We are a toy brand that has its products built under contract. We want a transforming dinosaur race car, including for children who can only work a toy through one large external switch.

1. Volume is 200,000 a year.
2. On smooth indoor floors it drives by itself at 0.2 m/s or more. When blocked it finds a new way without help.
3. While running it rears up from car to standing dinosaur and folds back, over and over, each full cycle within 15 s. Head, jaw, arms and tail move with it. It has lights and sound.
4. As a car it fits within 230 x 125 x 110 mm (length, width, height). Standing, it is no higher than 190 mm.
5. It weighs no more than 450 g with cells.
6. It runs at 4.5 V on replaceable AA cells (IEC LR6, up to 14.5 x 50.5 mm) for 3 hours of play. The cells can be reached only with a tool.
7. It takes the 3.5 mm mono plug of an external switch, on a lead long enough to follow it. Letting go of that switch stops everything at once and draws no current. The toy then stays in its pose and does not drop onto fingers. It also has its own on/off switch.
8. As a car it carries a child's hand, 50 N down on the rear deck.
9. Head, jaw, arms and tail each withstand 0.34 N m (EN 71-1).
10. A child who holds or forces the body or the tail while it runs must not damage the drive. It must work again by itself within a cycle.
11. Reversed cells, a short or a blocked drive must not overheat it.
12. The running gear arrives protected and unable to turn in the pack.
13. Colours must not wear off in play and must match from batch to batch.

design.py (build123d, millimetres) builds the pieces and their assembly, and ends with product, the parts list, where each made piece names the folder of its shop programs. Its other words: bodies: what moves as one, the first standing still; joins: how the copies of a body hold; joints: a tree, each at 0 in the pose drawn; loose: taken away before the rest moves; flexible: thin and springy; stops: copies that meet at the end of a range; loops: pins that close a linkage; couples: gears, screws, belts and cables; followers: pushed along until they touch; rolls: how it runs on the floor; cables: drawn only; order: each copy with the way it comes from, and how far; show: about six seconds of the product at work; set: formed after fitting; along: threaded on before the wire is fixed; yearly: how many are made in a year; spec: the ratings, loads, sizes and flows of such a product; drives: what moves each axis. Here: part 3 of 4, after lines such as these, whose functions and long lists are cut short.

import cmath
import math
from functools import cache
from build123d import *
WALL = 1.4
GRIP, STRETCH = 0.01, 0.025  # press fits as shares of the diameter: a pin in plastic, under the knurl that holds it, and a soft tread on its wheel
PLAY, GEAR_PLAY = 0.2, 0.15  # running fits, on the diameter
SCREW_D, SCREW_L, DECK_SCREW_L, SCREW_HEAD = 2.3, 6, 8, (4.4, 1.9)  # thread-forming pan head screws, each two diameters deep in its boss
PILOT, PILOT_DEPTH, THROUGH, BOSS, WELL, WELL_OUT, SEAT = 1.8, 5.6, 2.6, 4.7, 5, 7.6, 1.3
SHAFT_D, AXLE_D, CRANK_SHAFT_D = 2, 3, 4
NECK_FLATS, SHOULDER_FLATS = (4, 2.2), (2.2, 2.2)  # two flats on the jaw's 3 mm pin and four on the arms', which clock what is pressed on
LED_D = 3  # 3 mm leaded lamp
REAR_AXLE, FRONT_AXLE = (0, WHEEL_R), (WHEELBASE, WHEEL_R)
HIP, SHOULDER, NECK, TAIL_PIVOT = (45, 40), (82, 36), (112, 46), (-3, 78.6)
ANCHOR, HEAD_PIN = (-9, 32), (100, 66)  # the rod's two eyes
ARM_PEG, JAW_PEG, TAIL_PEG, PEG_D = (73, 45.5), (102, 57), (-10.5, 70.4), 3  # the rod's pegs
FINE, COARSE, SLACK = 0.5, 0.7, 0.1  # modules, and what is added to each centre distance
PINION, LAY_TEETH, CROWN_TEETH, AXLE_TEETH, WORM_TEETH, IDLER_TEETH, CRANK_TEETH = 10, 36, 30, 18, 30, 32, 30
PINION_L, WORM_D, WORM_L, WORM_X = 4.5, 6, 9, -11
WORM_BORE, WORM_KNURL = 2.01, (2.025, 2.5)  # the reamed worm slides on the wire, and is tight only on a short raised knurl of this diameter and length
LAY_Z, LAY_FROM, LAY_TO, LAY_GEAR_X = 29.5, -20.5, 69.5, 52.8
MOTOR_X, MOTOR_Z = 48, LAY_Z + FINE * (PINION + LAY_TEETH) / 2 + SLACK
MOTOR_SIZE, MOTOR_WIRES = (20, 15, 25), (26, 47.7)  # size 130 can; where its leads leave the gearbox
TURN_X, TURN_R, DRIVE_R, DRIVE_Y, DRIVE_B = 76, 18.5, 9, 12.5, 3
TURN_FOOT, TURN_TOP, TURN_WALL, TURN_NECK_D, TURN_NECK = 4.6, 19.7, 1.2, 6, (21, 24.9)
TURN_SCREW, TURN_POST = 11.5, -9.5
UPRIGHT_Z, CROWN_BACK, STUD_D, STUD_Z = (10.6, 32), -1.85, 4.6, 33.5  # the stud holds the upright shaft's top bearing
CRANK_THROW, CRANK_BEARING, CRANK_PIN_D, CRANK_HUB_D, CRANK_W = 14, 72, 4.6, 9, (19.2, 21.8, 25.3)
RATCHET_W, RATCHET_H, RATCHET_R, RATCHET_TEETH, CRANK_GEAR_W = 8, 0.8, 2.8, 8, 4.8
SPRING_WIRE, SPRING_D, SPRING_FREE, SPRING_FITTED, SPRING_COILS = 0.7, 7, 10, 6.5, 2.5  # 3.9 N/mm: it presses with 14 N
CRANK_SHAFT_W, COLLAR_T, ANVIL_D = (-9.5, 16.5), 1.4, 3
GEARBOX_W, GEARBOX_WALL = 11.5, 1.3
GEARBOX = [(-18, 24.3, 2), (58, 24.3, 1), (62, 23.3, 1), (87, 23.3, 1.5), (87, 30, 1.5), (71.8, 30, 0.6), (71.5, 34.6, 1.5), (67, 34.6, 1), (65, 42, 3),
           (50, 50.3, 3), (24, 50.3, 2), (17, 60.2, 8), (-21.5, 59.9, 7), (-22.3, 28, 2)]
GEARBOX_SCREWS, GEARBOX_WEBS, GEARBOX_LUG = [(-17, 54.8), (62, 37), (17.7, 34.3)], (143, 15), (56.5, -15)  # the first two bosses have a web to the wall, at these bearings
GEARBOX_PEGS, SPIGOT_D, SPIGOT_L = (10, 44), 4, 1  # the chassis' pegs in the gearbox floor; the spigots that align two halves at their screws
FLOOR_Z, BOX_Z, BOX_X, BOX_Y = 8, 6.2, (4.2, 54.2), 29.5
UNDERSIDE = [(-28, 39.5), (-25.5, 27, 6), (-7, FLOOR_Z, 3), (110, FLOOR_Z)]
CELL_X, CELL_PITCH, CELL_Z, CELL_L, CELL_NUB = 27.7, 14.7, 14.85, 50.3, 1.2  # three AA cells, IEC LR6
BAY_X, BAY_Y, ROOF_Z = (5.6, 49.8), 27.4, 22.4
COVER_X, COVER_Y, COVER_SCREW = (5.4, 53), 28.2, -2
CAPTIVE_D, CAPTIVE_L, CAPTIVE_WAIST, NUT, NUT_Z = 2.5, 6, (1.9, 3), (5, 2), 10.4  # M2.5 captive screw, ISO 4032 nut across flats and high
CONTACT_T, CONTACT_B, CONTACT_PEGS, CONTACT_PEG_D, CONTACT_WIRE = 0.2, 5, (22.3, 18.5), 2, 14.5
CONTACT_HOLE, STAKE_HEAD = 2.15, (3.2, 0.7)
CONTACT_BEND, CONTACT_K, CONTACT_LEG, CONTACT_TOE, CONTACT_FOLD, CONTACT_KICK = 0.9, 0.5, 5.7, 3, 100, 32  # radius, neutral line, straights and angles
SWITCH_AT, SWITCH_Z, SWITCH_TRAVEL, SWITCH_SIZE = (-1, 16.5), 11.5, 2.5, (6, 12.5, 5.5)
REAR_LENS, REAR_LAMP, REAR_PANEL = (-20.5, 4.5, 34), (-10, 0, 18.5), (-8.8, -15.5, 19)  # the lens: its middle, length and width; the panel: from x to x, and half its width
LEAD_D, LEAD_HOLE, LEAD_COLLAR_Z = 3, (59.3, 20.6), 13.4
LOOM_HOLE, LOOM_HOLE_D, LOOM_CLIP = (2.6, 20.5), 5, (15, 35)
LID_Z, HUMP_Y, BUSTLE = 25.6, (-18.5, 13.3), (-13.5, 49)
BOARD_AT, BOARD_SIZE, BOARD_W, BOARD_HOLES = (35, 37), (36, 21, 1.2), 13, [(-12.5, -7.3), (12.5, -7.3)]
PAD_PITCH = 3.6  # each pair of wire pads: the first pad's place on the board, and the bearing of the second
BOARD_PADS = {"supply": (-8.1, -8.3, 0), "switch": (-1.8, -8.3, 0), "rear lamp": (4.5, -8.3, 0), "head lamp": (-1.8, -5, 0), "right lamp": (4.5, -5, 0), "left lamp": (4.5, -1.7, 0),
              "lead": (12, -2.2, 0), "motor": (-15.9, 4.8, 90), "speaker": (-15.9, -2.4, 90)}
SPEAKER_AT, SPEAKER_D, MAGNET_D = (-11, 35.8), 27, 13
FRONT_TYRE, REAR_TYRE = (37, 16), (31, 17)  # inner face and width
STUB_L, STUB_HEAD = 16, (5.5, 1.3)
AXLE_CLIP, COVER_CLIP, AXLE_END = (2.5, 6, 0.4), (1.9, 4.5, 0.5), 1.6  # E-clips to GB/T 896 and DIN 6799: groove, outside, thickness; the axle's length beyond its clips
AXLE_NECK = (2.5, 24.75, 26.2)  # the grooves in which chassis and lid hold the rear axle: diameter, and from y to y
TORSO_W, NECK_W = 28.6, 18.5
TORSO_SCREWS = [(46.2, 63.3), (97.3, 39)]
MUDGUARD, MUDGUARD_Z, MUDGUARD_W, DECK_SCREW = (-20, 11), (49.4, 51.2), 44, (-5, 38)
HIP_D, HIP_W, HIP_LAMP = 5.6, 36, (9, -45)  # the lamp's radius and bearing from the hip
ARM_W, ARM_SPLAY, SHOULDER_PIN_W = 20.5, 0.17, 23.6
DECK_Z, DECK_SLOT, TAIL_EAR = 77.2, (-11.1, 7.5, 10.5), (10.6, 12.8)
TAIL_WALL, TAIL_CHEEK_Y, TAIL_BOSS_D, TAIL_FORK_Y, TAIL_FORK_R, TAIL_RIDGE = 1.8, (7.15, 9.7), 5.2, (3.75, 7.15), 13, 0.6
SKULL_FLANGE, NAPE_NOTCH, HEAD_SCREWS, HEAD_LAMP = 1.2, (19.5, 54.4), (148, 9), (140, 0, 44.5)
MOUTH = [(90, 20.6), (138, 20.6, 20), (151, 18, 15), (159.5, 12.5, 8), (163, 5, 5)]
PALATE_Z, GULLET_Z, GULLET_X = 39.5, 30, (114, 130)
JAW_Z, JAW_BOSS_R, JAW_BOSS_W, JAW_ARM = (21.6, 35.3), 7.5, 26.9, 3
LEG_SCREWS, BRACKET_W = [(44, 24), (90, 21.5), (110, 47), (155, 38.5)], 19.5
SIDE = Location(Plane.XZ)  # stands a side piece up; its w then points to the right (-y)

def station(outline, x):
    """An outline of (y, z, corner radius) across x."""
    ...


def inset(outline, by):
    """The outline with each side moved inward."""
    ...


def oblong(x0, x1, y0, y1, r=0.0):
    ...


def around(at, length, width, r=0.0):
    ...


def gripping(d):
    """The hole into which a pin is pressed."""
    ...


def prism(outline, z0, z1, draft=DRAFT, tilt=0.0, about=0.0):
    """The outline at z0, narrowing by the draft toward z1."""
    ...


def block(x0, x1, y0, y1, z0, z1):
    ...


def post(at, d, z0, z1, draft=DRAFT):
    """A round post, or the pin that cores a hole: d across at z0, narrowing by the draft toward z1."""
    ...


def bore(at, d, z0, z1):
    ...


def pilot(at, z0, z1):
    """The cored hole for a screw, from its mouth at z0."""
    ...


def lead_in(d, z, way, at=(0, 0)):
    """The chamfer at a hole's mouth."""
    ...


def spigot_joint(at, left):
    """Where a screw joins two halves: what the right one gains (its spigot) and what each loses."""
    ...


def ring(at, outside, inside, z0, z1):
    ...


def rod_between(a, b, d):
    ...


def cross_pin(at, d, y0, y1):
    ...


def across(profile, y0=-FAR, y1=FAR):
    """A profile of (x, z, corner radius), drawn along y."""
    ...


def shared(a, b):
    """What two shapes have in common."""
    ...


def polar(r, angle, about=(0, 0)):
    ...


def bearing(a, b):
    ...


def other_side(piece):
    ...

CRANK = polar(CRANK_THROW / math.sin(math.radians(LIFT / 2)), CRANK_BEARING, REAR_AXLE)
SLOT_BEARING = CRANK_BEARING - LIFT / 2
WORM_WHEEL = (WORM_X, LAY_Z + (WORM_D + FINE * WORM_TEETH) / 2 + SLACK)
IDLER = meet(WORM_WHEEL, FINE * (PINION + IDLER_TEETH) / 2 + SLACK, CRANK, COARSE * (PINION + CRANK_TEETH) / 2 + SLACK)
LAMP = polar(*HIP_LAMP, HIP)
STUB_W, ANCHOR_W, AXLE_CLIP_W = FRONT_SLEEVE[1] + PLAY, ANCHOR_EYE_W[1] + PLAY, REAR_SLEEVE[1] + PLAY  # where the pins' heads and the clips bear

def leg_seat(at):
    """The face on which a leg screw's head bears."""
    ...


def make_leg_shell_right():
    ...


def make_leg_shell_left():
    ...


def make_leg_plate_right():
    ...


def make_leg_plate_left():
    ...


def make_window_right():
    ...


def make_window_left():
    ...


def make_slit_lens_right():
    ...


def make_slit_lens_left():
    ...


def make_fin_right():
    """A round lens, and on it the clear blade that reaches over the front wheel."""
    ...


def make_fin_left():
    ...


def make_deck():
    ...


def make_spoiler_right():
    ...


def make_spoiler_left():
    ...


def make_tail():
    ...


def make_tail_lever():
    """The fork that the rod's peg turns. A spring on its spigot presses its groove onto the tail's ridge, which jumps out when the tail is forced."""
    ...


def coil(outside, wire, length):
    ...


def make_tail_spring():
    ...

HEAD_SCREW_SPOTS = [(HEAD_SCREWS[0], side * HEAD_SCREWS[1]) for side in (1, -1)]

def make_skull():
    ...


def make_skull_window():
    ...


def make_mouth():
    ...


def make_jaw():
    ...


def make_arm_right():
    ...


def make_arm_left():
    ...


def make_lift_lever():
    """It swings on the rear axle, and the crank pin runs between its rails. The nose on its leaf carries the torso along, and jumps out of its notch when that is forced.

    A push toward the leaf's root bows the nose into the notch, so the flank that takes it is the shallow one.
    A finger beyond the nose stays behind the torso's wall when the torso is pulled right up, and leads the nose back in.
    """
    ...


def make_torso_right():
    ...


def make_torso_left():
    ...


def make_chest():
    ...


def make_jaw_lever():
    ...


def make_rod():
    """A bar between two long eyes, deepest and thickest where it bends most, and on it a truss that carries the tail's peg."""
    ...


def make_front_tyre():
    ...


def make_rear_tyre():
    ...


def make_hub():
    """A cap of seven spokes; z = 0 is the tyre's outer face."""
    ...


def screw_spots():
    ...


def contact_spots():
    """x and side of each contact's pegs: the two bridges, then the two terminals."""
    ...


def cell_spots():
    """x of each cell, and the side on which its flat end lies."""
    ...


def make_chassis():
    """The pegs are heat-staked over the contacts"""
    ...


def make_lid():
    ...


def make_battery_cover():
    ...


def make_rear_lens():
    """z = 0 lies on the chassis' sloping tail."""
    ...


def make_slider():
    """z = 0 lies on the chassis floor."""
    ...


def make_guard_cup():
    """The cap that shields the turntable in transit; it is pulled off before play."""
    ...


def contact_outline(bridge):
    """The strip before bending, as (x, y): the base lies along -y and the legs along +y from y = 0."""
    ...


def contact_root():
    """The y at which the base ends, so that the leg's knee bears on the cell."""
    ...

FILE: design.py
def contact(bridge):
    """Base on z = 0 to CONTACT_T with its legs folded up; it hangs from the roof upside down."""
    fold, kick, t, r = CONTACT_FOLD, CONTACT_KICK, CONTACT_T, CONTACT_BEND
    first = (0, t + r)
    turn = lambda radius, angle: polar(radius, angle - 90, first)
    second = polar(CONTACT_LEG, fold, turn(2 * r + t, fold))
    back = lambda radius, angle: polar(radius, angle + 90, second)
    with BuildPart() as piece:
        with BuildSketch(Plane.YZ):
            with BuildLine():
                for inner, outer in ((r, r + t), (r + t, r)):
                    ThreePointArc(turn(inner, 0), turn(inner, fold / 2), turn(inner, fold))
                    Line(turn(inner, fold), back(outer, fold))
                    ThreePointArc(back(outer, fold), back(outer, fold - kick / 2), back(outer, fold - kick))
                    Line(back(outer, fold - kick), polar(CONTACT_TOE, fold - kick, back(outer, fold - kick)))
                Line(turn(r, 0), turn(r + t, 0))
                Line(*(polar(CONTACT_TOE, fold - kick, back(radius, fold - kick)) for radius in (r, r + t)))
            make_face()
        extrude(amount=CELL_PITCH, both=True)
        add([block((CONTACT_B - CELL_PITCH) / 2, (CELL_PITCH - CONTACT_B) / 2 if bridge else 20, -5, 5, -1, 20),
             *(block(way * (CELL_PITCH + CONTACT_B) / 2, way * 20, -5, 5, -1, 20) for way in (1, -1))], mode=Mode.SUBTRACT)
        add(shared(prism(contact_outline(bridge), 0, t, 0), block(-20, 20, -20, 0, -1, 1)))
        add([bore((0, y - contact_root()), CONTACT_HOLE, -1, 1) for y in CONTACT_PEGS], mode=Mode.SUBTRACT)
    return piece.part


def make_bridge_contact():
    return contact(True)


def make_end_contact():
    return contact(False)


# ---------------------------------------------------------------- gearbox
def gearbox_ways():
    """Where the turntable's neck, the chassis' pegs and the layshaft gear pass the wall."""
    return [rod_between((TURN_X, 20, 0), (TURN_X, 25, 0), TURN_NECK_D + PLAY), *(rod_between((x, 23, 0), (x, 27, 0), PEG_D + 0.1) for x in GEARBOX_PEGS),
            prism(oblong(LAY_GEAR_X - 0.9, LAY_GEAR_X + 3.5, 23, 26.2), -1, 9.3)]

def gearbox_half(left):
    top, inner = GEARBOX_W, GEARBOX_W - GEARBOX_WALL
    along = lambda z, d, x0, x1: rod_between((x0, z, 0), (x1, z, 0), d)
    back, collar = MOTOR_X - MOTOR_SIZE[2], SPRING_FITTED - CRANK_GEAR_W + COLLAR_T + 0.2
    with BuildPart() as half:
        add(prism(GEARBOX, 0, top, 0.6))
        add(prism(inset(GEARBOX, GEARBOX_WALL), -1, inner, 0.6), mode=Mode.SUBTRACT)
        # ribs: the layshaft's bearings, which also take the worm's thrust, and the motor's cradle
        ribs = [(WORM_X - WORM_L / 2 - 0.2 - 1.5, 25, 31.6), (WORM_X + WORM_L / 2 + 0.2, 25, 32), (MOTOR_X + 0.05, 25, 49.5), (back - 1.55, 37.5, 50), (62.8, 24, 32.5)]
        add([prism(oblong(x, x + 1.5, low, high), inner + 0.3, 0, 0.6) for x, low, high in ribs])
        # the turntable's bearing, on which the crown hangs when the toy is lifted, and the stud with the upright shaft's top bearing
        upright = lambda d, z0, z1: rod_between((TURN_X, z0, 0), (TURN_X, z1, 0), d)
        add([prism(oblong(TURN_X - 5, TURN_X + 5, *TURN_NECK), 0, 5), shared(upright(STUD_D, 29.5, STUD_Z), block(60, 90, 20, 40, 0, 5))])
        add(upright(SHAFT_D + GEAR_PLAY, 27, UPRIGHT_Z[1] + 0.3), mode=Mode.SUBTRACT)
        add([along(LAY_Z, SHAFT_D + GEAR_PLAY, LAY_FROM - 0.3, 66), along(MOTOR_Z, 6.1, MOTOR_X - 1, MOTOR_X + 2), along(MOTOR_Z, 10.2, back - 2.5, back + 1), *gearbox_ways()], mode=Mode.SUBTRACT)
        # bearings of the cross shafts
        if left:
            add([post(WORM_WHEEL, 4.6, inner + 0.3, 1.2), post(IDLER, 4.4, inner + 0.3, 0), post(CRANK, CRANK_SHAFT_D + 3.6, inner + 0.3, collar), post(ANCHOR, 6.4, inner + 0.3, ANCHOR_W - STUB_L - 1)])
            add([post(CRANK, CRANK_SHAFT_D + PLAY + 0.1, 2, -CRANK_SHAFT_W[0] + 0.3, 0.6), bore(CRANK, ANVIL_D, 2, top + 1), bore(ANCHOR, gripping(AXLE_D), ANCHOR_W - STUB_L, top + 1)], mode=Mode.SUBTRACT)
            add([lead_in(CRANK_SHAFT_D + PLAY, collar, 1, CRANK), lead_in(AXLE_D, top, -1, ANCHOR), lead_in(SHAFT_D + 0.3, 1.2, 1, WORM_WHEEL), lead_in(SHAFT_D + 0.3, 0, 1, IDLER)], mode=Mode.SUBTRACT)
        else:
            add([post(WORM_WHEEL, 4.6, inner + 0.3, 4.2), post(IDLER, 4.4, inner + 0.3, RATCHET_W + 0.4), post(CRANK, CRANK_HUB_D + 3.2, inner + 0.3, RATCHET_W + 0.3)])
            add([post(SPEAKER_AT, MAGNET_D + 2.6, top - 0.3, top + 1.8), prism(oblong(GEARBOX_LUG[0] - 3, GEARBOX_LUG[0] + 3, GEARBOX[0][1], GEARBOX[0][1] + SEAT + 0.1), top - 0.5, 16.9, 0.6)])
            add([Pos(*at) * Rot(0, 0, way) * prism(oblong(0, 3.3, -2, 2), inner + 0.3, 0, 0.6) for at, way in zip(GEARBOX_SCREWS, GEARBOX_WEBS)])
            holes = [(BOARD_AT[0] + x, BOARD_AT[1] + z) for x, z in BOARD_HOLES]
            add([s for at in holes for s in (post(at, BOSS, top - 0.3, BOARD_W), post(at, BOSS, inner + 0.3, BOARD_W - PILOT_DEPTH - 1))])
            add([prism(around(MOTOR_WIRES, 3.4, 2, 0.9), inner - 1, top + 1, 0), bore(CRANK, CRANK_HUB_D + PLAY, 5, top + 1), bore(SPEAKER_AT, MAGNET_D + 0.1, top, top + 3), *(pilot(at, BOARD_W, BOARD_W - PILOT_DEPTH) for at in holes),
                 across([(GEARBOX_LUG[0] + way * 1.3, w, r) for way, w, r in ((-1, -GEARBOX_LUG[1] - 1.3, 1.2), (1, -GEARBOX_LUG[1] - 1.3, 1.2), (1, 20, 0), (-1, 20, 0))], 23, 27)], mode=Mode.SUBTRACT)
        add([post(at, SHAFT_D + 0.28, -1, top - 1, 0.55) if left else bore(at, gripping(SHAFT_D), -1, top - 1) for at in (WORM_WHEEL, IDLER)], mode=Mode.SUBTRACT)
        # screw wells in the left half; on the right, where the gears run, slim bosses
        for at in GEARBOX_SCREWS:
            spigot, holes = spigot_joint(at, left)
            add([post(at, WELL_OUT - 0.2 if left else BOSS + 0.3, inner + 0.3, 0, 0.6), *spigot])
            add([*holes, post(at, WELL + 0.2, top + 1, SPIGOT_L + SEAT, 0.6) if left else post(at, 2.6, top + 1, PILOT_DEPTH + 1.2)], mode=Mode.SUBTRACT)
    return half.part


def make_gearbox_right():
    return gearbox_half(False)


def make_gearbox_left():
    return other_side(gearbox_half(True))


# ---------------------------------------------------------------- gears and shafts
def toothed(module, teeth, z0, z1, backlash=0.08):
    """Involute teeth of 20 degrees, the first one on +x."""
    pitch = module * teeth / 2
    base, tip, root = pitch * math.cos(math.radians(20)), pitch + module, pitch - 1.25 * module
    roll = lambda r: math.sqrt(max(r * r / base**2 - 1, 0)) - math.acos(min(base / r, 1))
    half = lambda r: math.degrees((math.pi * module / 2 - backlash) / (2 * pitch) + roll(pitch) - roll(r))
    low, edges = max(base, root), []
    for k in range(teeth):
        at = lambda r, side, turn=k: Vector(*polar(r, 360 * turn / teeth + side * half(r)), z0)
        for side in (-1, 1):
            edges.append(Edge.make_three_point_arc(at(low, side), at((low + tip) / 2, side), at(tip, side)))
            if low > root:
                edges.append(Edge.make_line(at(root, side), at(low, side)))
        edges += [Edge.make_line(at(tip, -1), at(tip, 1)), Edge.make_line(at(root, 1), at(root, -1, k + 1))]
    return Solid.extrude(Face(Wire(edges)), (0, 0, z1 - z0))


def make_pinion():
    with BuildPart() as pinion:
        add(toothed(FINE, PINION, 0, PINION_L))
        add([bore((0, 0), gripping(SHAFT_D), -1, 5), lead_in(SHAFT_D - 0.1, 0, 1)], mode=Mode.SUBTRACT)
    return pinion.part


def make_lay_gear():
    with BuildPart() as gear:
        add([toothed(FINE, LAY_TEETH, 0, 2.4), post((0, 0), 4.8, 2, 5)])
        add([bore((0, 0), 15, 1.4, 3).cut(post((0, 0), 4.85, 1, 4)), bore((0, 0), gripping(SHAFT_D), -1, 6), lead_in(SHAFT_D, 0, 1)], mode=Mode.SUBTRACT)
    return gear.part


def crown(teeth, hub):
    """A crown wheel: the pitch plane is z = 0 and the teeth point to +z, the first one on +x."""
    pitch, root = FINE * teeth / 2, -1.3 * FINE
    section = lambda r, foot, tip, top: station([(-foot, root - 0.1), (foot, root - 0.1), (tip, top), (-tip, top)], r)
    tooth = Solid.make_loft([section(pitch - 0.3, 0.46, 0.14, 0.9 * FINE), section(pitch + 0.9, 0.56, 0.1, 0.7 * FINE)], True)
    with BuildPart() as wheel:
        add([bore((0, 0), 2 * pitch + 2.2, CROWN_BACK, root), post((0, 0), 4, root - 0.5, hub)])
        add([Rot(0, 0, 360 * k / teeth) * tooth for k in range(teeth)])
        add(bore((0, 0), gripping(SHAFT_D), -8, 5), mode=Mode.SUBTRACT)
    return wheel.part


def make_upright_crown():
    return crown(CROWN_TEETH, 1.3)


def make_axle_crown():
    return crown(AXLE_TEETH, -4.5)


WORM_LEAD = math.pi * FINE
WORM_GROOVE = (WORM_LEAD / 2 + 0.05 - 2.5 * FINE * math.tan(math.radians(20)), WORM_D / 2 - 1.25 * FINE)  # the root's width and radius


def make_worm():
    """Single start, right hand; the groove passes +x at the worm's middle."""
    width, root = WORM_GROOVE
    tip = WORM_D / 2 + FINE + 0.1
    mouth = width / 2 + (tip - root) * math.tan(math.radians(20))
    section = Face(Wire.make_polygon([(root, 0, -width / 2), (tip, 0, -mouth), (tip, 0, mouth), (root, 0, width / 2)]))
    turn = Solid.sweep(section, Edge.make_helix(WORM_LEAD, WORM_LEAD, WORM_D / 2), is_frenet=True)
    with BuildPart() as worm:
        Cylinder(WORM_D / 2 + FINE, WORM_L, rotation=(0, 0, 90))
        for k in range(-4, 4):
            add(Pos(0, 0, k * WORM_LEAD) * turn, mode=Mode.SUBTRACT)
        Hole(WORM_BORE / 2)
    return worm.part


def make_worm_wheel():
    with BuildPart() as gear:
        add([toothed(FINE, WORM_TEETH, -1, 1), toothed(FINE, PINION, 0.9, 4)])
        add(bore((0, 0), SHAFT_D + GEAR_PLAY, -2, 5), mode=Mode.SUBTRACT)
    return gear.part


def make_idler():
    with BuildPart() as gear:
        add([toothed(FINE, IDLER_TEETH, 1.5, 3.5), toothed(COARSE, PINION, 3.4, RATCHET_W + 0.2), bore((0, 0), 3.8, 0.2, 2)])
        add(bore((0, 0), SHAFT_D + GEAR_PLAY, -2, 12), mode=Mode.SUBTRACT)
    return gear.part


def ratchet(z, start, reach, turn=0.0):
    """Ridges of 90 degrees, spoke-wise on the face z from one radius to another."""
    ridge = Solid.extrude(Face(station([(-RATCHET_H, z), (RATCHET_H, z), (0.15, z + RATCHET_H - 0.15), (-0.15, z + RATCHET_H - 0.15)], start)), (reach - start, 0, 0))
    return [Rot(0, 0, turn + 360 * k / RATCHET_TEETH) * ridge for k in range(RATCHET_TEETH)]


def make_crank_gear():
    with BuildPart() as gear:
        add([toothed(COARSE, CRANK_TEETH, CRANK_GEAR_W, RATCHET_W), *ratchet(RATCHET_W, RATCHET_R, CRANK_HUB_D / 2 - 0.1, CRANK_TURN - CRANK_GEAR_TURN)])
        add([bore((0, 0), COARSE * CRANK_TEETH - 5, 4, RATCHET_W - 1.8).cut(bore((0, 0), SPRING_D + 1, 3, 9)), bore((0, 0), CRANK_SHAFT_D + PLAY, 4, 10)], mode=Mode.SUBTRACT)
    return gear.part


def make_crank():
    """The arm points to +x; the hub's end is the clutch's other half. It is pressed on until the shaft meets the floor of its bore, which sets the spring."""
    low, high, tip = CRANK_W
    with BuildPart() as crank:
        with BuildSketch(Plane.XY.offset(low)):
            SlotCenterPoint((CRANK_THROW / 2, 0), (CRANK_THROW, 0), CRANK_HUB_D + 1.4)
        extrude(amount=high - low, taper=1)
        add([post((0, 0), CRANK_HUB_D + 0.25, low + 0.1, RATCHET_W, 0.7), post((CRANK_THROW, 0), CRANK_PIN_D + 0.06, high - 0.1, tip, 0.6)])
        add([bore((0, 0), gripping(CRANK_SHAFT_D), 7, CRANK_SHAFT_W[1]), post((0, 0), 2 * RATCHET_R - 0.3, RATCHET_W, RATCHET_W + 1.6, 25), *ratchet(RATCHET_W, 2.15, CRANK_HUB_D)], mode=Mode.SUBTRACT)
        add([post((0, 0), 5.2, high + 1, CRANK_SHAFT_W[1] + 1.6), post((CRANK_THROW, 0), 1.7, tip + 0.5, high - 1)], mode=Mode.SUBTRACT)
    return crank.part


def make_clutch_spring():
    return coil(SPRING_D, SPRING_WIRE, SPRING_FITTED)


def turned(profile):
    with BuildPart() as piece:
        with BuildSketch(Plane.XZ):
            Polygon(*profile, align=None)
        revolve()
    return piece.part


def shaft_profile(d, length, edge=0.3):
    return [(0, 0), (d / 2 - edge, 0), (d / 2, edge), (d / 2, length - edge), (d / 2 - edge, length), (0, length)]


def shaft(d, length):
    return turned(shaft_profile(d, length))


SHAFTS = {"layshaft": (SHAFT_D, LAY_TO - LAY_FROM), "upright_shaft": (SHAFT_D, UPRIGHT_Z[1] - UPRIGHT_Z[0]), "drive_axle": (SHAFT_D, 2 * DRIVE_Y + DRIVE_B),
          "gear_pin": (SHAFT_D, 2 * GEARBOX_W - 2.4), "tail_pin": (SHAFT_D, 2 * TAIL_EAR[1]), "head_pin": (SHAFT_D, 2 * MOUTH[0][1] + 0.6),
          "neck_pin": (AXLE_D, 2 * JAW_BOSS_W), "shoulder_pin": (AXLE_D, 2 * SHOULDER_PIN_W), "rear_axle": (AXLE_D, 2 * (AXLE_CLIP_W + AXLE_CLIP[2] + AXLE_END))}
FLAT_PIN_EDGE = 0.6


def worm_seat():
    """From and to along the layshaft: the knurl under the worm's front end."""
    end = WORM_X + WORM_L / 2 - 0.5 - LAY_FROM
    return end - WORM_KNURL[1], end


def layshaft_profile():
    plain, (start, end), r = shaft_profile(*SHAFTS["layshaft"]), worm_seat(), WORM_KNURL[0] / 2
    return [*plain[:3], (SHAFT_D / 2, start - 0.3), (r, start), (r, end), (SHAFT_D / 2, end + 0.3), *plain[3:]]


def make_layshaft():
    return turned(layshaft_profile())


def make_upright_shaft():
    return shaft(*SHAFTS["upright_shaft"])


def make_drive_axle():
    return shaft(*SHAFTS["drive_axle"])


def make_gear_pin():
    return shaft(*SHAFTS["gear_pin"])


def make_tail_pin():
    return shaft(*SHAFTS["tail_pin"])


def make_head_pin():
    return shaft(*SHAFTS["head_pin"])


def flatted_pin(d, length, flats):
    with BuildPart() as pin:
        add(turned(shaft_profile(d, length, FLAT_PIN_EDGE)))
        Box(*flats, 2 * length, mode=Mode.INTERSECT)
    return pin.part


def make_neck_pin():
    return flatted_pin(*SHAFTS["neck_pin"], NECK_FLATS)


def make_shoulder_pin():
    return flatted_pin(*SHAFTS["shoulder_pin"], SHOULDER_FLATS)


def axle_grooves():
    """Each groove's diameter, and from and to along the axle: two for the chassis, two for the clips."""
    middle, grooves = SHAFTS["rear_axle"][1] / 2, (AXLE_NECK, (AXLE_CLIP[0], AXLE_CLIP_W, AXLE_CLIP_W + AXLE_CLIP[2] + 0.1))
    return [(d, *sorted(middle + side * y for y in span)) for d, *span in grooves for side in (1, -1)]


def make_rear_axle():
    with BuildPart() as axle:
        add(shaft(*SHAFTS["rear_axle"]))
        add([ring((0, 0), 2 * AXLE_D, *groove) for groove in axle_grooves()], mode=Mode.SUBTRACT)
    return axle.part


def stub_profile():
    r, (head, high) = AXLE_D / 2, STUB_HEAD
    return [(0, -high), (head / 2 - 0.3, -high), (head / 2, 0.3 - high), (head / 2, 0), (r, 0), (r, STUB_L - 0.3), (r - 0.3, STUB_L), (0, STUB_L)]


def make_stub_pin():
    return turned(stub_profile())


def crank_shaft_profile():
    r, seat, (low, high) = CRANK_SHAFT_D / 2, CRANK_GEAR_W - SPRING_FITTED, CRANK_SHAFT_W
    return [(0, low), (r - 0.3, low), (r, low + 0.3), (r, seat - COLLAR_T), (SPRING_D / 2, seat - COLLAR_T), (SPRING_D / 2, seat), (r, seat), (r, high - 0.3), (r - 0.3, high), (0, high)]


def make_crank_shaft():
    return turned(crank_shaft_profile())


# ---------------------------------------------------------------- turntable
def axle_saddles(z0):
    return [prism(around((0, side * (DRIVE_Y - DRIVE_B / 2 - 1.05)), 5.4, 1.8), z0, DRIVE_R, 0.6) for side in (1, -1)]


def make_turntable():
    with BuildPart() as table:
        add([post((0, 0), 2 * TURN_R, DRIVE_R, TURN_TOP), bore((0, 0), TURN_NECK_D + 3, TURN_TOP - 1, TURN_NECK[0] - 0.05), bore((0, 0), TURN_NECK_D, TURN_TOP, TURN_NECK[1] + 0.05)])
        add(post((0, 0), 2 * (TURN_R - TURN_WALL), DRIVE_R - 1, TURN_TOP - TURN_WALL), mode=Mode.SUBTRACT)
        # saddles of the axle, the upright shaft's bearing, the screw's boss and the post that locates the cover
        add([*axle_saddles(TURN_TOP - 1), post((0, 0), 4.6, TURN_TOP - 1, 16.3), post((TURN_SCREW, 0), BOSS + 0.3, TURN_TOP - 1, TURN_FOOT + 2 + SEAT),
             prism(around((TURN_POST, 0), 3.3, 5.3), TURN_TOP - 1, TURN_FOOT + 0.3, 0.6)])
        add([bore((0, 0), SHAFT_D + GEAR_PLAY, 15, 26), pilot((TURN_SCREW, 0), TURN_FOOT + 2 + SEAT, TURN_TOP - 2), cross_pin((0, DRIVE_R), SHAFT_D + GEAR_PLAY, -DRIVE_Y, DRIVE_Y)], mode=Mode.SUBTRACT)
    return table.part


def make_turntable_cover():
    seat, pocket, back, front = TURN_FOOT + 2, FINE * AXLE_TEETH + 3, -FINE * PINION / 2 - 2.5, -1.4
    with BuildPart() as cover:
        add(post((0, 0), 2 * TURN_R, DRIVE_R, TURN_FOOT))
        add(post((0, 0), 2 * (TURN_R - TURN_WALL), DRIVE_R + 1, TURN_FOOT + SEAT), mode=Mode.SUBTRACT)
        add([*axle_saddles(TURN_FOOT + 0.5), post((TURN_SCREW, 0), WELL_OUT, TURN_FOOT + 0.5, seat + SEAT)])
        add(shared(cross_pin((0, DRIVE_R), pocket + 2.1, back - 1.1, front + 1.1), bore((0, 0), 20, 0, TURN_FOOT + 0.5)))  # a blister covers the crown's rim
        # wheel slots, the crown's pocket, the screw's well and the post's window
        add([*(prism(around((0, side * DRIVE_Y), 2 * DRIVE_R, DRIVE_B + 0.8, 0.8), 0, TURN_FOOT + 2, 0) for side in (1, -1)),
             cross_pin((0, DRIVE_R), pocket, back, front), cross_pin((0, DRIVE_R), SHAFT_D + GEAR_PLAY, -DRIVE_Y, DRIVE_Y),
             bore((TURN_SCREW, 0), WELL, 0, seat), bore((TURN_SCREW, 0), THROUGH, 0, 9), prism(around((TURN_POST, 0), 3.2, 5.2), 0, 8, 0)], mode=Mode.SUBTRACT)
    return cover.part


TREAD_T = 1.3


def make_drive_wheel():
    eye, r, b = gripping(SHAFT_D) / 2, DRIVE_R - TREAD_T, DRIVE_B / 2
    return turned([(eye, -b), (r, -b), (r, b), (r - 1.2, b), (r - 1.2, 1.3 - b), (2.3, 1.3 - b), (2.3, b), (eye, b)])


def make_tread():
    r, b = (DRIVE_R - TREAD_T) * (1 - STRETCH), DRIVE_B / 2
    return turned([(r, -b), (DRIVE_R - 0.5, -b), (DRIVE_R, 0.5 - b), (DRIVE_R, b - 0.5), (DRIVE_R - 0.5, b), (r, b)])


def make_board():
    with BuildPart() as board:
        with BuildSketch():
            Rectangle(*BOARD_SIZE[:2])
            with Locations(*BOARD_HOLES):
                Circle(2.7 / 2, mode=Mode.SUBTRACT)
        extrude(amount=BOARD_SIZE[2])
    return board.part


# ---------------------------------------------------------------- bought parts
def tapping_screw(length):
    r, (head, high) = SCREW_D / 2, SCREW_HEAD
    with BuildPart() as screw:
        add(turned([(0, -length), (0.25, -length), (r, 1.85 - length), (r, 0), (head / 2, 0), (head / 2, 1.1), (1.45, high), (0, high)]))
        add([block(-1.2, 1.2, -0.25, 0.25, 0.9, 2), block(-0.25, 0.25, -1.2, 1.2, 0.9, 2)], mode=Mode.SUBTRACT)
    return screw.part


def make_screw():
    return tapping_screw(SCREW_L)


def make_deck_screw():
    return tapping_screw(DECK_SCREW_L)


def make_cover_screw():
    """Waisted under its head, where a clip keeps it in the cover."""
    r, (waist, length) = CAPTIVE_D / 2, CAPTIVE_WAIST
    with BuildPart() as screw:
        add(turned([(0, -CAPTIVE_L), (r - 0.3, -CAPTIVE_L), (r, 0.3 - CAPTIVE_L), (r, -length), (waist / 2, -length), (waist / 2, 0), (2.5, 0), (2.5, 0.9), (1.45, 2.1), (0, 2.1)]))
        add([block(-1.3, 1.3, -0.25, 0.25, 1, 3), block(-0.25, 0.25, -1.3, 1.3, 1, 3)], mode=Mode.SUBTRACT)
    return screw.part


def make_nut():
    with BuildPart() as nut:
        with BuildSketch():
            RegularPolygon(NUT[0] / 2, 6, major_radius=False)
            Circle(CAPTIVE_D / 2, mode=Mode.SUBTRACT)
        extrude(amount=NUT[1])
    return nut.part


def e_clip(groove, outside, thickness):
    """Its mouth opens toward +x."""
    with BuildPart() as clip:
        with BuildSketch():
            Circle(outside / 2)
            Circle(groove / 2, mode=Mode.SUBTRACT)
            Rectangle(outside, 0.84 * groove, align=(Align.MIN, Align.CENTER), mode=Mode.SUBTRACT)
        extrude(amount=thickness)
    return clip.part


def make_axle_clip():
    return e_clip(*AXLE_CLIP)


def make_cover_clip():
    return e_clip(*COVER_CLIP)


def make_washer():
    return turned([(1.6, 0), (3.5, 0), (3.5, 0.5), (1.6, 0.5)])


def make_cell():
    return turned([(0, 0), (6.75, 0), (7.15, 0.5), (7.15, CELL_L - CELL_NUB - 0.5), (6.75, CELL_L - CELL_NUB), (2.55, CELL_L - CELL_NUB), (2.55, CELL_L), (0, CELL_L)])


def make_lamp():
    with BuildPart() as lamp:
        add([bore((0, 0), 3.8, 0, 1), bore((0, 0), LED_D, 1, 3.7), block(-1.5, 1.5, -0.25, 0.25, -4, 0), Solid.make_sphere(LED_D / 2, Plane((0, 0, 3.7)), angle1=0)])
    return lamp.part


def make_motor():
    """The can; its front face is z = 0."""
    wide, thick, long = MOTOR_SIZE
    with BuildPart() as motor:
        add(shared(bore((0, 0), wide, -long, 0), block(-wide, wide, -thick / 2, thick / 2, -long, 0)))
        add([bore((0, 0), 10, -long - 2, -long), bore((0, 0), 6, 0, 1.6)])
        add(bore((0, 0), SHAFT_D + 0.06, -long, 2), mode=Mode.SUBTRACT)
    return motor.part


def make_motor_shaft():
    with BuildPart() as rotor:
        add(bore((0, 0), SHAFT_D, 0.1 - MOTOR_SIZE[2], 9.5))
    return rotor.part


def make_speaker():
    return turned([(0, 0), (MAGNET_D / 2, 0), (MAGNET_D / 2, 2.3), (SPEAKER_D / 2 - 1.5, 3), (SPEAKER_D / 2, 3), (SPEAKER_D / 2, 4.4), (SPEAKER_D / 2 - 1.2, 4.4), (4, 3.4), (0, 3.9)])


def make_switch():
    """z = 0 is the face from which the lever stands down."""
    long, wide, high = SWITCH_SIZE
    with BuildPart() as switch:
        add([prism(around((0, 0), long, wide), 0, high, 0), *(block(-0.8, 0.8, y - 0.2, y + 0.2, high, high + 2.5) for y in (-3, 0, 3))])
        add(prism(around((0, 0), 2.1, 2 + SWITCH_TRAVEL + 0.05), -1, 3, 0), mode=Mode.SUBTRACT)
    return switch.part


def make_switch_lever():
    with BuildPart() as lever:
        add(block(-1, 1, -1, 1, -3.3, 2.95))
    return lever.part


def make_cable_tie():
    """Drawn tight round the lead, its tail cut off."""
    with BuildPart() as tie:
        add([bore((0, 0), LEAD_D + 2, 0, 2.5), block(LEAD_D / 2 + 0.3, LEAD_D / 2 + 3.8, -2, 2, 0, 3.6)])
        Hole(LEAD_D / 2)
    return tie.part


def make_grommet():
    """It is slit, and closes round the six lamp wires once their lamps are through the lid's hole; z = 0 lies on the lid."""
    r = LOOM_HOLE_D / 2 + 0.15
    return turned([(1.5, -SEAT), (r, -SEAT), (r, 0), (r + 0.5, 0), (r + 0.5, 1), (2.3, 1), (2, 3), (1.5, 3)])


SOCKET_R = 5


def make_socket():
    """Inline 3.5 mm mono socket; the lead enters at z = 0."""
    ribs = [p for z in (0, 3, 6) for p in ((2.6 + z / 9, z), (3.4 + z / 9, z + 0.3), (3.4 + z / 9, z + 1.6), (2.6 + z / 9, z + 1.9))]
    return turned([(0, 0), *ribs, (3.4, 9), (SOCKET_R - 0.4, 10.5), (SOCKET_R, 14), (SOCKET_R, 35), (SOCKET_R - 0.6, 36), (1.8, 36), (1.8, 21), (0, 21)])


# ---------------------------------------------------------------- assembly
def axis_at(origin, z_dir, x_dir=None):
    return Location(Plane(origin, x_dir=x_dir, z_dir=z_dir))


def on_right(at, w=0.0, turn=0.0):
    """A piece's z axis pointing out to the right at (x, z), w from the middle."""
    return SIDE * Pos(*at, w) * Rot(0, 0, turn)


def outward(at, w, side, turn=0.0):
    """The z axis pointing out on that side (1 left, -1 right)."""
    return axis_at((at[0], side * w, at[1]), (0, side, 0), (1, 0, 0)) * Rot(0, 0, turn)


def inward(at, w, side):
    return axis_at((at[0], side * w, at[1]), (0, -side, 0), (1, 0, 0))


def along_x(x, z):
    return axis_at((x, 0, z), (1, 0, 0), (0, 0, -1))


def from_below(at, z):
    return axis_at((at[0], at[1], z), (0, 0, -1), (1, 0, 0))


def on_tail(x):
    """On the sloping underside behind the rear axle, z pointing out."""
    (x0, z0, _), (x1, z1, _) = UNDERSIDE[1:3]
    slope = (z1 - z0) / (x1 - x0)
    return axis_at((x, 0, z0 + (x - x0) * slope - 0.03), (slope, 0, -1), (-1, 0, -slope))


def centred(at, name):
    return on_right(at, -SHAFTS[name][1] / 2)


def meshed(turn, teeth, way, other):
    """How far the other gear is turned when it lies in that direction from one that is turned so."""
    return way + 180 + 180 / other - (turn - way) * teeth / other


def hung(x, side):
    """A contact on the battery bay's roof."""
    return Pos(x, side * contact_root(), ROOF_Z) * Rot(0, 0, 90 - 90 * side) * Rot(0, 180, 0)


SIDES = (-1, 1)
IDLER_TURN = meshed(-90, PINION, bearing(WORM_WHEEL, IDLER), IDLER_TEETH)
CRANK_GEAR_TURN = meshed(IDLER_TURN, PINION, bearing(IDLER, CRANK), CRANK_TEETH)
CRANK_TURN = SLOT_BEARING - 90
CROWN_Z, CROWN_Y = LAY_Z - FINE * PINION / 2 - SLACK, -FINE * PINION / 2 - SLACK
LEAD = [(52, -261), (43, -266)]  # where the lead enters its socket, and a point on the socket's axis
SOCKET_WAY = Vector(LEAD[1][0] - LEAD[0][0], LEAD[1][1] - LEAD[0][1], 0).normalized()

if __name__ == "__main__":
    screw, washer, cell, lamp, pinion, hub, stub_pin, gear_pin = make_screw(), make_washer(), make_cell(), make_lamp(), make_pinion(), make_hub(), make_stub_pin(), make_gear_pin()
    front_tyre, rear_tyre, drive_wheel, tread, bridge, end_contact = make_front_tyre(), make_rear_tyre(), make_drive_wheel(), make_tread(), make_bridge_contact(), make_end_contact()
    assembly = Compound(children=[
        make_chassis(),  # Chassis-1
        make_lid(),  # Chassis lid-1
        make_battery_cover(),  # Battery cover-1
        on_tail(REAR_LENS[0]) * make_rear_lens(),  # Rear lens-1
        Pos(TURN_X, 0, 0) * make_guard_cup(),  # Guard cup-1
        Pos(SWITCH_AT[0], SWITCH_AT[1] - SWITCH_TRAVEL / 2, FLOOR_Z + WALL + 0.05) * make_slider(),  # Switch slider-1
        Pos(*SWITCH_AT, SWITCH_Z) * make_switch(),  # Switch-1
        Pos(SWITCH_AT[0], SWITCH_AT[1] - SWITCH_TRAVEL / 2, SWITCH_Z) * make_switch_lever(),  # Switch lever-1
        *[hung(*spot) * bridge for spot in contact_spots()[:2]],  # Bridge contact
        *[hung(*spot) * end_contact for spot in contact_spots()[2:]],  # End contact
        *[inward((x, CELL_Z), CELL_L / 2, side) * cell for x, side in cell_spots()],  # Cell
        SIDE * make_gearbox_right(),  # Gearbox right-1
        SIDE * make_gearbox_left(),  # Gearbox left-1
        axis_at((MOTOR_X, 0, MOTOR_Z), (1, 0, 0), (0, 1, 0)) * make_motor(),  # Motor-1
        along_x(MOTOR_X, MOTOR_Z) * make_motor_shaft(),  # Motor shaft-1
        along_x(LAY_GEAR_X - 1, MOTOR_Z) * pinion,  # Pinion-1
        along_x(LAY_TO - PINION_L, LAY_Z) * pinion,  # Pinion-2
        axis_at((TURN_X, 0, 16.1), (0, 0, -1), (0, -1, 0)) * pinion,  # Pinion-3
        along_x(LAY_FROM, LAY_Z) * make_layshaft(),  # Layshaft-1
        along_x(LAY_GEAR_X, LAY_Z) * Rot(0, 0, 180 / LAY_TEETH) * make_lay_gear(),  # Layshaft gear-1
        along_x(WORM_X, LAY_Z) * Rot(0, 0, 180) * make_worm(),  # Worm-1
        Pos(TURN_X, 0, UPRIGHT_Z[0]) * make_upright_shaft(),  # Upright shaft-1
        Pos(TURN_X, 0, CROWN_Z) * Rot(0, 0, 180 / CROWN_TEETH) * make_upright_crown(),  # Upright crown-1
        on_right(WORM_WHEEL, 0, -90) * make_worm_wheel(),  # Worm wheel-1
        on_right(IDLER, 0, IDLER_TURN) * make_idler(),  # Idler gear-1
        *[centred(at, "gear_pin") * gear_pin for at in (WORM_WHEEL, IDLER)],  # Gear pin
        on_right(CRANK, 0, CRANK_GEAR_TURN) * make_crank_gear(),  # Crank gear-1
        on_right(CRANK, 0, CRANK_TURN) * make_crank(),  # Crank-1
        on_right(CRANK) * make_crank_shaft(),  # Crank shaft-1
        on_right(CRANK, CRANK_GEAR_W - SPRING_FITTED) * make_clutch_spring(),  # Clutch spring-1
        Pos(TURN_X, 0, 0) * make_turntable(),  # Turntable-1
        Pos(TURN_X, 0, 0) * make_turntable_cover(),  # Turntable cover-1
        centred((TURN_X, DRIVE_R), "drive_axle") * make_drive_axle(),  # Drive axle-1
        axis_at((TURN_X, CROWN_Y, DRIVE_R), (0, 1, 0), (0, 0, 1)) * Rot(0, 0, 180 / AXLE_TEETH) * make_axle_crown(),  # Axle crown-1
        *[outward((TURN_X, DRIVE_R), DRIVE_Y, side) * drive_wheel for side in SIDES],  # Drive wheel
        *[outward((TURN_X, DRIVE_R), DRIVE_Y, side) * tread for side in SIDES],  # Tread
        on_right(BOARD_AT, BOARD_W) * make_board(),  # Board-1
        on_right(SPEAKER_AT, GEARBOX_W) * make_speaker(),  # Speaker-1
        axis_at((REAR_LAMP[0] + 1.9, *REAR_LAMP[1:]), (-1, 0, 0), (0, 1, 0)) * lamp,  # Red lamp-1
        axis_at((HEAD_LAMP[0] - 1.9, *HEAD_LAMP[1:]), (1, 0, 0), (0, 1, 0)) * lamp,  # Red lamp-2
        *[outward(LAMP, TORSO_W - WALL - 2.5, side) * lamp for side in SIDES],  # Blue lamp
        axis_at((*LEAD[0], SOCKET_R), SOCKET_WAY) * make_socket(),  # Switch socket-1
        Pos(*LEAD_HOLE, LEAD_COLLAR_Z) * Rot(0, 0, -100) * make_cable_tie(),  # Cable tie-1
        Pos(*LOOM_HOLE, LID_Z) * make_grommet(),  # Loom grommet-1
        centred(REAR_AXLE, "rear_axle") * make_rear_axle(),  # Rear axle-1
        *[outward(REAR_AXLE, REAR_TYRE[0], side) * rear_tyre for side in SIDES],  # Rear tyre
        *[outward(FRONT_AXLE, FRONT_TYRE[0], side, 15) * front_tyre for side in SIDES],  # Front tyre
        *[outward(REAR_AXLE, sum(REAR_TYRE), side) * hub for side in SIDES],  # Hub
        *[outward(FRONT_AXLE, sum(FRONT_TYRE), side, 15) * hub for side in SIDES],  # Hub
        *[inward(FRONT_AXLE, STUB_W, side) * stub_pin for side in SIDES],  # Stub pin
        inward(ANCHOR, ANCHOR_W, 1) * stub_pin,  # Stub pin-3
        *[outward(REAR_AXLE, AXLE_CLIP_W, side) * make_axle_clip() for side in SIDES],  # Axle clip
        SIDE * make_lift_lever(),  # Lift lever-1
        SIDE * make_torso_right(),  # Torso right-1
        SIDE * make_torso_left(),  # Torso left-1
        SIDE * make_rod(),  # Rod-1
        SIDE * make_chest(),  # Chest-1
        centred(SHOULDER, "shoulder_pin") * make_shoulder_pin(),  # Shoulder pin-1
        SIDE * make_arm_right(),  # Arm right-1
        SIDE * make_arm_left(),  # Arm left-1
        SIDE * make_jaw_lever(),  # Jaw lever-1
        make_jaw(),  # Jaw-1
        centred(NECK, "neck_pin") * make_neck_pin(),  # Neck pin-1
        make_mouth(),  # Mouth-1
        centred(HEAD_PIN, "head_pin") * make_head_pin(),  # Head pin-1
        make_skull(),  # Skull-1
        make_skull_window(),  # Skull window-1
        make_deck(),  # Deck-1
        SIDE * make_spoiler_right(),  # Spoiler right-1
        SIDE * make_spoiler_left(),  # Spoiler left-1
        make_tail(),  # Tail-1
        SIDE * make_tail_lever(),  # Tail lever-1
        on_right(TAIL_PIVOT, -TAIL_FORK_Y[0]) * make_tail_spring(),  # Tail spring-1
        centred(TAIL_PIVOT, "tail_pin") * make_tail_pin(),  # Tail pin-1
        SIDE * make_leg_shell_right(),  # Leg shell right-1
        SIDE * make_leg_shell_left(),  # Leg shell left-1
        SIDE * make_leg_plate_right(),  # Leg plate right-1
        SIDE * make_leg_plate_left(),  # Leg plate left-1
        SIDE * make_window_right(),  # Window right-1
        SIDE * make_window_left(),  # Window left-1

        SIDE * make_slit_lens_right(),  # Slit lens right-1
        SIDE * make_slit_lens_left(),  # Slit lens left-1
        SIDE * make_fin_right(),  # Fin right-1
        SIDE * make_fin_left(),  # Fin left-1
        *[outward(HIP, HIP_W, side) * washer for side in SIDES],  # Hip washer
        *[outward(HIP, HIP_W + 0.5, side) * screw for side in SIDES],  # Hip screw
        *[inward(at, leg_seat(at), side) * screw for side in SIDES for at in LEG_SCREWS],  # Leg screw
        *[from_below(at, z) * screw for at, z in screw_spots()],  # Chassis screw
        from_below((COVER_SCREW, 0), FLOOR_Z - SEAT) * make_cover_screw(),  # Cover screw-1
        Pos(COVER_SCREW, 0, FLOOR_Z + 0.05) * make_cover_clip(),  # Cover clip-1
        Pos(COVER_SCREW, 0, NUT_Z) * make_nut(),  # Cover nut-1
        from_below((TURN_X + TURN_SCREW, 0), TURN_FOOT + 2) * screw,  # Turntable screw-1
        *[outward(at, SPIGOT_L + SEAT, 1) * screw for at in GEARBOX_SCREWS],  # Gearbox screw
        Pos(*GEARBOX_LUG, GEARBOX[0][1] + SEAT + 0.06) * screw,  # Lug screw-1
        *[on_right((BOARD_AT[0] + x, BOARD_AT[1] + z), BOARD_W + BOARD_SIZE[2]) * screw for x, z in BOARD_HOLES],  # Board screw
        *[outward(at, SPIGOT_L + SEAT, 1) * screw for at in TORSO_SCREWS],  # Torso screw
        *[from_below((DECK_SCREW[0], side * DECK_SCREW[1]), MUDGUARD_Z[0]) * make_deck_screw() for side in SIDES],  # Deck screw
        *[from_below(at, PALATE_Z) * screw for at in HEAD_SCREW_SPOTS],  # Head screw
    ])

# ---------------------------------------------------------------- product
BLUE, BLACK, RED_CLEAR, WHITE, STEEL = "#1478e0 plastic", "#1d1d1f plastic", "#f50a32 clear plastic", "#efeadc plastic", "nickel"
VOLTS, MOTOR_AMPS, MOTOR_RPM, MOTOR_TORQUE, STALL_TORQUE, MESH = 4.5, 0.25, 5200, 0.001, 0.002, 0.9  # loaded; N m; a mesh's efficiency
UP, ACROSS, AHEAD = (0, 0, 1), (0, -1, 0), (1, 0, 0)
HANDS = {"right": -1, "left": 1}


def made(material, finish, *names):
    return {name: {"folder": name.lower().replace(" ", "_"), "material": material, "finish": finish} for name in names}


def handed(*names):
    return [f"{name} {hand}" for name in names for hand in HANDS]


def copies(name, *numbers):
    return [f"{name}-{k}" for k in numbers]


def spot(at, y=0):
    return at[0], y, at[1]


def hinge(name, on, at, axis=ACROSS, swing=None, **more):
    return {"name": name, "type": "hinge", "on": on, "moves": name, "at": at, "axis": axis, **({"range": swing} if swing else {}), **more}


def slot_loop(slotted, pinned, pivot, pin, y=0):
    return {"between": [slotted, pinned], "type": "slot", "at": spot(pin, y), "axis": ACROSS, "along": spot(polar(1, bearing(pivot, pin)))}


def geared(follows, drive, ratio, *between):
    return {"follows": follows, "drive": drive, "ratio": ratio, "between": between}


def put(names, way=None, travel=0, **more):
    return {"put": [names] if isinstance(names, str) else names, **({"from": way, "travel": travel} if way else {}), **more}


def group(name, *steps):
    return {"group": name, "steps": steps}


def cable(colour, d, points):
    """A cable through points of (body, place); at each it runs from the point before toward the next."""
    spots = [Vector(p) for _, p in points]
    legs = [(b - a).normalized() for a, b in zip(spots, spots[1:])]
    ways = [(a + b).normalized() for a, b in zip([legs[0], *legs], [*legs, legs[-1]])]
    return {"d": d, "finish": f"{colour} rubber", "through": [[body, tuple(p), tuple(way)] for (body, _), p, way in zip(points, spots, ways)]}


def pads(name):
    """A wire's first two points at each pad of a pair."""
    u, v, turn = BOARD_PADS[name]
    top = BOARD_W + BOARD_SIZE[2]
    return [on("frame", *((BOARD_AT[0] + x, -w, BOARD_AT[1] + z) for w in (top, top + 1.3))) for x, z in ((u, v), polar(PAD_PITCH, turn, (u, v)))]


def twin(colours, name, run, ends):
    """Two wires side by side, from a pair of pads along a run to two terminals."""
    beside = Vector(1, 1, 1).normalized() * WIRE_D / 2
    return [cable(colour, WIRE_D, [*pad, *((body, Vector(p) + beside * way) for body, p in run), end]) for colour, pad, end, way in zip(colours, pads(name), ends, (1, -1))]


def lamp_pins(body, at, across):
    return on(body, *(Vector(at) + Vector(across) * reach for reach in (1.3, -1.3)))


def on(body, *points):
    return [(body, p) for p in points]


DOWN, LEFT, RIGHT, BACK = (0, 0, -1), (0, 1, 0), (0, -1, 0), (-1, 0, 0)
FLOOR_RUN = [(42, -5), (45, -19), (62, -38), (83, -55), (100, -92), (107, -128), (108, -158), (103, -187), (94, -208), (84, -224)]
WIRE_D, LEAD_END = 0.8, (*LEAD_HOLE, LEAD_COLLAR_Z + 2.5)
# The lead's cores go down in front of the cells and cross the floor behind a rib, 9 mm under the layshaft's gear
TO_LEAD = on("frame", (51.6, -16, 31), (52.3, -15.8, 24), (52.2, -15.6, 14), *((52.2, y, 10.9) for y in (-12, -9, -3, 3, 9, 12.5)), (53.5, 16.6, 14.6), (57.5, 19.6, 18.4))


def to_rear(y):
    """A pair's lane along the right bay, over the fixed axle and down behind it"""
    return on("frame", (17, y, 27), (6, y, 26.8), (0, y, 25), (-2.6, y, 23.2), (-3, y + 2.5, 20.3))


def to_torso(lane):
    """A pair's lane down in front of the axle, across behind the cells, and up through the grommet with 5 mm of slack to the clip in the torso"""
    (x, y), side = LOOM_HOLE, 0.8 * lane
    return [*on("frame", (17, -14.4 + 1.3 * lane, 25), (4.8, -14.4 + 1.3 * lane, 24.9), (2.85, -13.4 + 1.3 * lane, 22.4), (2.9, -8, 19.2 + 1.2 * lane), (2.9, 15, 19.2 + 1.2 * lane), (2.85, y - side, 22.2),
                (x, y - side, LID_Z), (x, y - side, LID_Z + 3)), *on("torso", (7, 24 - side, 33), spot(LOOM_CLIP, 22.5 - 1.3 * lane), (22, 22.5 - 1.3 * lane, 38))]


def over_gearbox(lane):
    return on("torso", (42, 21 - 1.3 * lane, 50), (55, 18.5 - 1.3 * lane, 56.5))


SWITCH_PINS = [(SWITCH_AT[0], SWITCH_AT[1] + y, SWITCH_Z + SWITCH_SIZE[2] + 2.5) for y in (3, 0)]  # the pair that closes when the slider is pushed to the left
PLUS, MINUS = ((x, side * CONTACT_WIRE, ROOF_Z) for x, side in contact_spots()[2:])


def leg_steps(hand, k):
    out, inside = (0, HANDS[hand], 0), (0, -HANDS[hand], 0)
    return [group(f"{hand} leg", put(f"Leg shell {hand}-1"), put(f"Slit lens {hand}-1", inside, 15), put(f"Leg plate {hand}-1", inside, 30), put(copies("Leg screw", *range(4 * k - 3, 4 * k + 1)), inside, 20),
                  put(f"Front tyre-{k}", out, 25), put(f"Stub pin-{k}", out, 25), put(f"Hub-{k + 2}", out, 15), put(f"Fin {hand}-1", out, 10)),
            put(f"@{hand} leg", out, 30), put(f"Hip washer-{k}", out, 25), put(f"Hip screw-{k}", out, 25), put(f"Window {hand}-1", out, 10),
            put(f"Rear tyre-{k}", out, 25), put(f"Axle clip-{k}", path=[(-4.7, 0, 0), (0, 12 * HANDS[hand], 0)]), put(f"Hub-{k}", out, 15)]


product = {
    "name": "Transforming dinosaur race car, switch adapted",
    "yearly": 200000,
    "pieces": {
        **made("ABS", BLUE, "Deck", "Tail", "Skull", "Jaw", *handed("Leg shell", "Leg plate", "Spoiler", "Arm")),
        "Chassis": {"folder": "chassis", "material": "ABS", "finish": BLACK, "set": True},
        **made("ABS", BLACK, "Chassis lid", "Battery cover", "Chest", "Turntable cover", *handed("Torso", "Gearbox")),
        **made("ABS", RED_CLEAR, "Mouth", "Skull window", "Rear lens", *handed("Window", "Slit lens", "Fin")),
        **made("ABS", "#c8281e plastic", "Switch slider"),
        **made("ABS", "#b4b6ba plastic", "Hub"),
        **made("PP", BLACK, "Drive wheel", "Front tyre", "Rear tyre"),
        "Guard cup": {"folder": "guard_cup", "material": "PP", "finish": "clear", "flexible": True},
        **made("TPE", "black rubber", "Tread"),
        **made("acetal (POM)", WHITE, "Layshaft gear", "Upright crown", "Axle crown", "Worm wheel", "Crank gear", "Jaw lever"),
        **made("acetal (POM)", BLACK, "Rod", "Turntable", "Lift lever", "Tail lever"),
        **made("PA6", WHITE, "Pinion", "Idler gear", "Crank"),
        **made("brass C360", "brass", "Worm"),
        **made("cold-heading steel C10C", STEEL, "Layshaft", "Upright shaft", "Drive axle", "Gear pin", "Tail pin", "Head pin", "Neck pin", "Shoulder pin", "Rear axle", "Stub pin", "Crank shaft"),
        **made("spring steel", "steel", "Clutch spring", "Tail spring"),
        **{name: {**piece, "flexible": True} for name, piece in made("spring steel", STEEL, "Bridge contact", "End contact").items()},
        **made("FR4", "green", "Board"),
        **{f"{name} screw": {"bought": f"TAPPING {SCREW_D}x{SCREW_L}"} for name in ("Hip", "Leg", "Chassis", "Turntable", "Gearbox", "Lug", "Board", "Torso", "Head")},
        "Deck screw": {"bought": f"TAPPING {SCREW_D}x{DECK_SCREW_L}", "finish": "blackened steel"},
        "Hip washer": {"bought": "ISO7089 M3"},
        "Cover screw": {"bought": f"captive pan head screw M{CAPTIVE_D}x{CAPTIVE_L}, waisted to {CAPTIVE_WAIST[0]}", "material": "steel", "finish": "zinc steel", "grams": 0.4,
                        "threads": [{"male": True, "d": CAPTIVE_D, "pitch": 0.45, "from": (0, 0, -CAPTIVE_WAIST[1]), "to": (0, 0, -CAPTIVE_L)}]},
        "Cover nut": {"bought": f"ISO4032 M{CAPTIVE_D}"},
        "Cover clip": {"bought": f"DIN6799 {COVER_CLIP[0]}"},
        "Axle clip": {"bought": f"E-clip GB/T 896, size {AXLE_CLIP[0]}", "material": "spring steel", "finish": "blackened steel", "grams": 0.06, "flexible": True},
        "Cell": {"bought": "CELL AA"},
        "Red lamp": {"bought": "LED 3", "finish": RED_CLEAR},
        "Blue lamp": {"bought": "LED 3", "finish": "#2850ff clear plastic"},
        "Motor": {"bought": "DC motor size 130 with knurled shaft, 4.5 V 0.25 A, 5200 rpm at 1 mN m", "material": "steel", "finish": "zinc steel", "grams": 16.7},
        "Motor shaft": {"bought": "DC motor size 130 with knurled shaft, 4.5 V 0.25 A, 5200 rpm at 1 mN m", "material": "steel", "finish": "steel", "grams": 0.8},
        "Switch": {"bought": "slide switch 1P2T, 12.5 x 6 x 5.5, travel 2.5, 6 V 1 A", "material": "steel", "finish": "zinc steel", "grams": 1},
        "Switch lever": {"bought": "slide switch 1P2T, 12.5 x 6 x 5.5, travel 2.5, 6 V 1 A", "material": "PA6", "finish": BLACK, "grams": 0.1},
        "Speaker": {"bought": "speaker 27 mm, 8 ohm 0.5 W", "material": "steel", "finish": "zinc steel", "grams": 5},
        "Cable tie": {"bought": "cable tie 2.5 x 100", "material": "PA6", "finish": BLACK, "grams": 0.1},
        "Loom grommet": {"bought": "slit rubber grommet with bend sleeve, 5 hole, 3 bore", "material": "rubber", "finish": "black rubber", "grams": 0.1},
        "Switch socket": {"bought": "inline socket 3.5 mm mono, 1 A, moulded on its lead", "material": "PVC", "finish": BLACK, "grams": 4},
    },
    "bodies": {
        "frame": ["Chassis-1"],
        "switch": ["Switch slider-1", "Switch lever-1"],
        "rotor": ["Motor shaft-1", "Pinion-1"],
        "layshaft": ["Layshaft-1", "Layshaft gear-1", "Worm-1", "Pinion-2"],
        "worm wheel": ["Worm wheel-1"],
        "idler": ["Idler gear-1"],
        "crank": ["Crank-1", "Crank shaft-1", "Crank gear-1", "Clutch spring-1"],  # the gear is free on the shaft and drives through the ratchet, which slips when forced
        "upright": ["Upright shaft-1", "Upright crown-1", "Pinion-3"],
        "turntable": ["Turntable-1", "Turntable cover-1", "Turntable screw-1"],
        "drive wheels": ["Drive axle-1", "Axle crown-1", *copies("Drive wheel", 1, 2), *copies("Tread", 1, 2)],
        "guard cup": ["Guard cup-1"],
        # Each lever turns with the piece that its detent holds, until that is forced
        "torso": ["Deck-1", "Lift lever-1", *(f"{name}-1" for name in handed("Torso", "Spoiler")), *(f"{name}-{k}" for name in ("Torso screw", "Deck screw", "Hip screw", "Hip washer", "Blue lamp") for k in (1, 2))],
        "tail": ["Tail-1", "Tail pin-1", "Tail lever-1", "Tail spring-1"],
        "rod": ["Rod-1"],
        "head": ["Mouth-1", "Skull-1", "Skull window-1", "Head pin-1", "Red lamp-2", *copies("Head screw", 1, 2)],
        "jaw": ["Jaw-1", "Jaw lever-1", "Neck pin-1"],
        "arms": ["Chest-1", "Shoulder pin-1", "Arm right-1", "Arm left-1"],
        **{f"{hand} leg": [*(f"{name} {hand}-1" for name in ("Leg plate", "Leg shell", "Window", "Slit lens", "Fin")), f"Stub pin-{k}", *copies("Leg screw", *range(4 * k - 3, 4 * k + 1))] for k, hand in enumerate(HANDS, 1)},
        **{f"{hand} front wheel": [f"Front tyre-{k}", f"Hub-{k + 2}"] for k, hand in enumerate(HANDS, 1)},
        **{f"{hand} rear wheel": [f"Rear tyre-{k}", f"Hub-{k}"] for k, hand in enumerate(HANDS, 1)},
    },
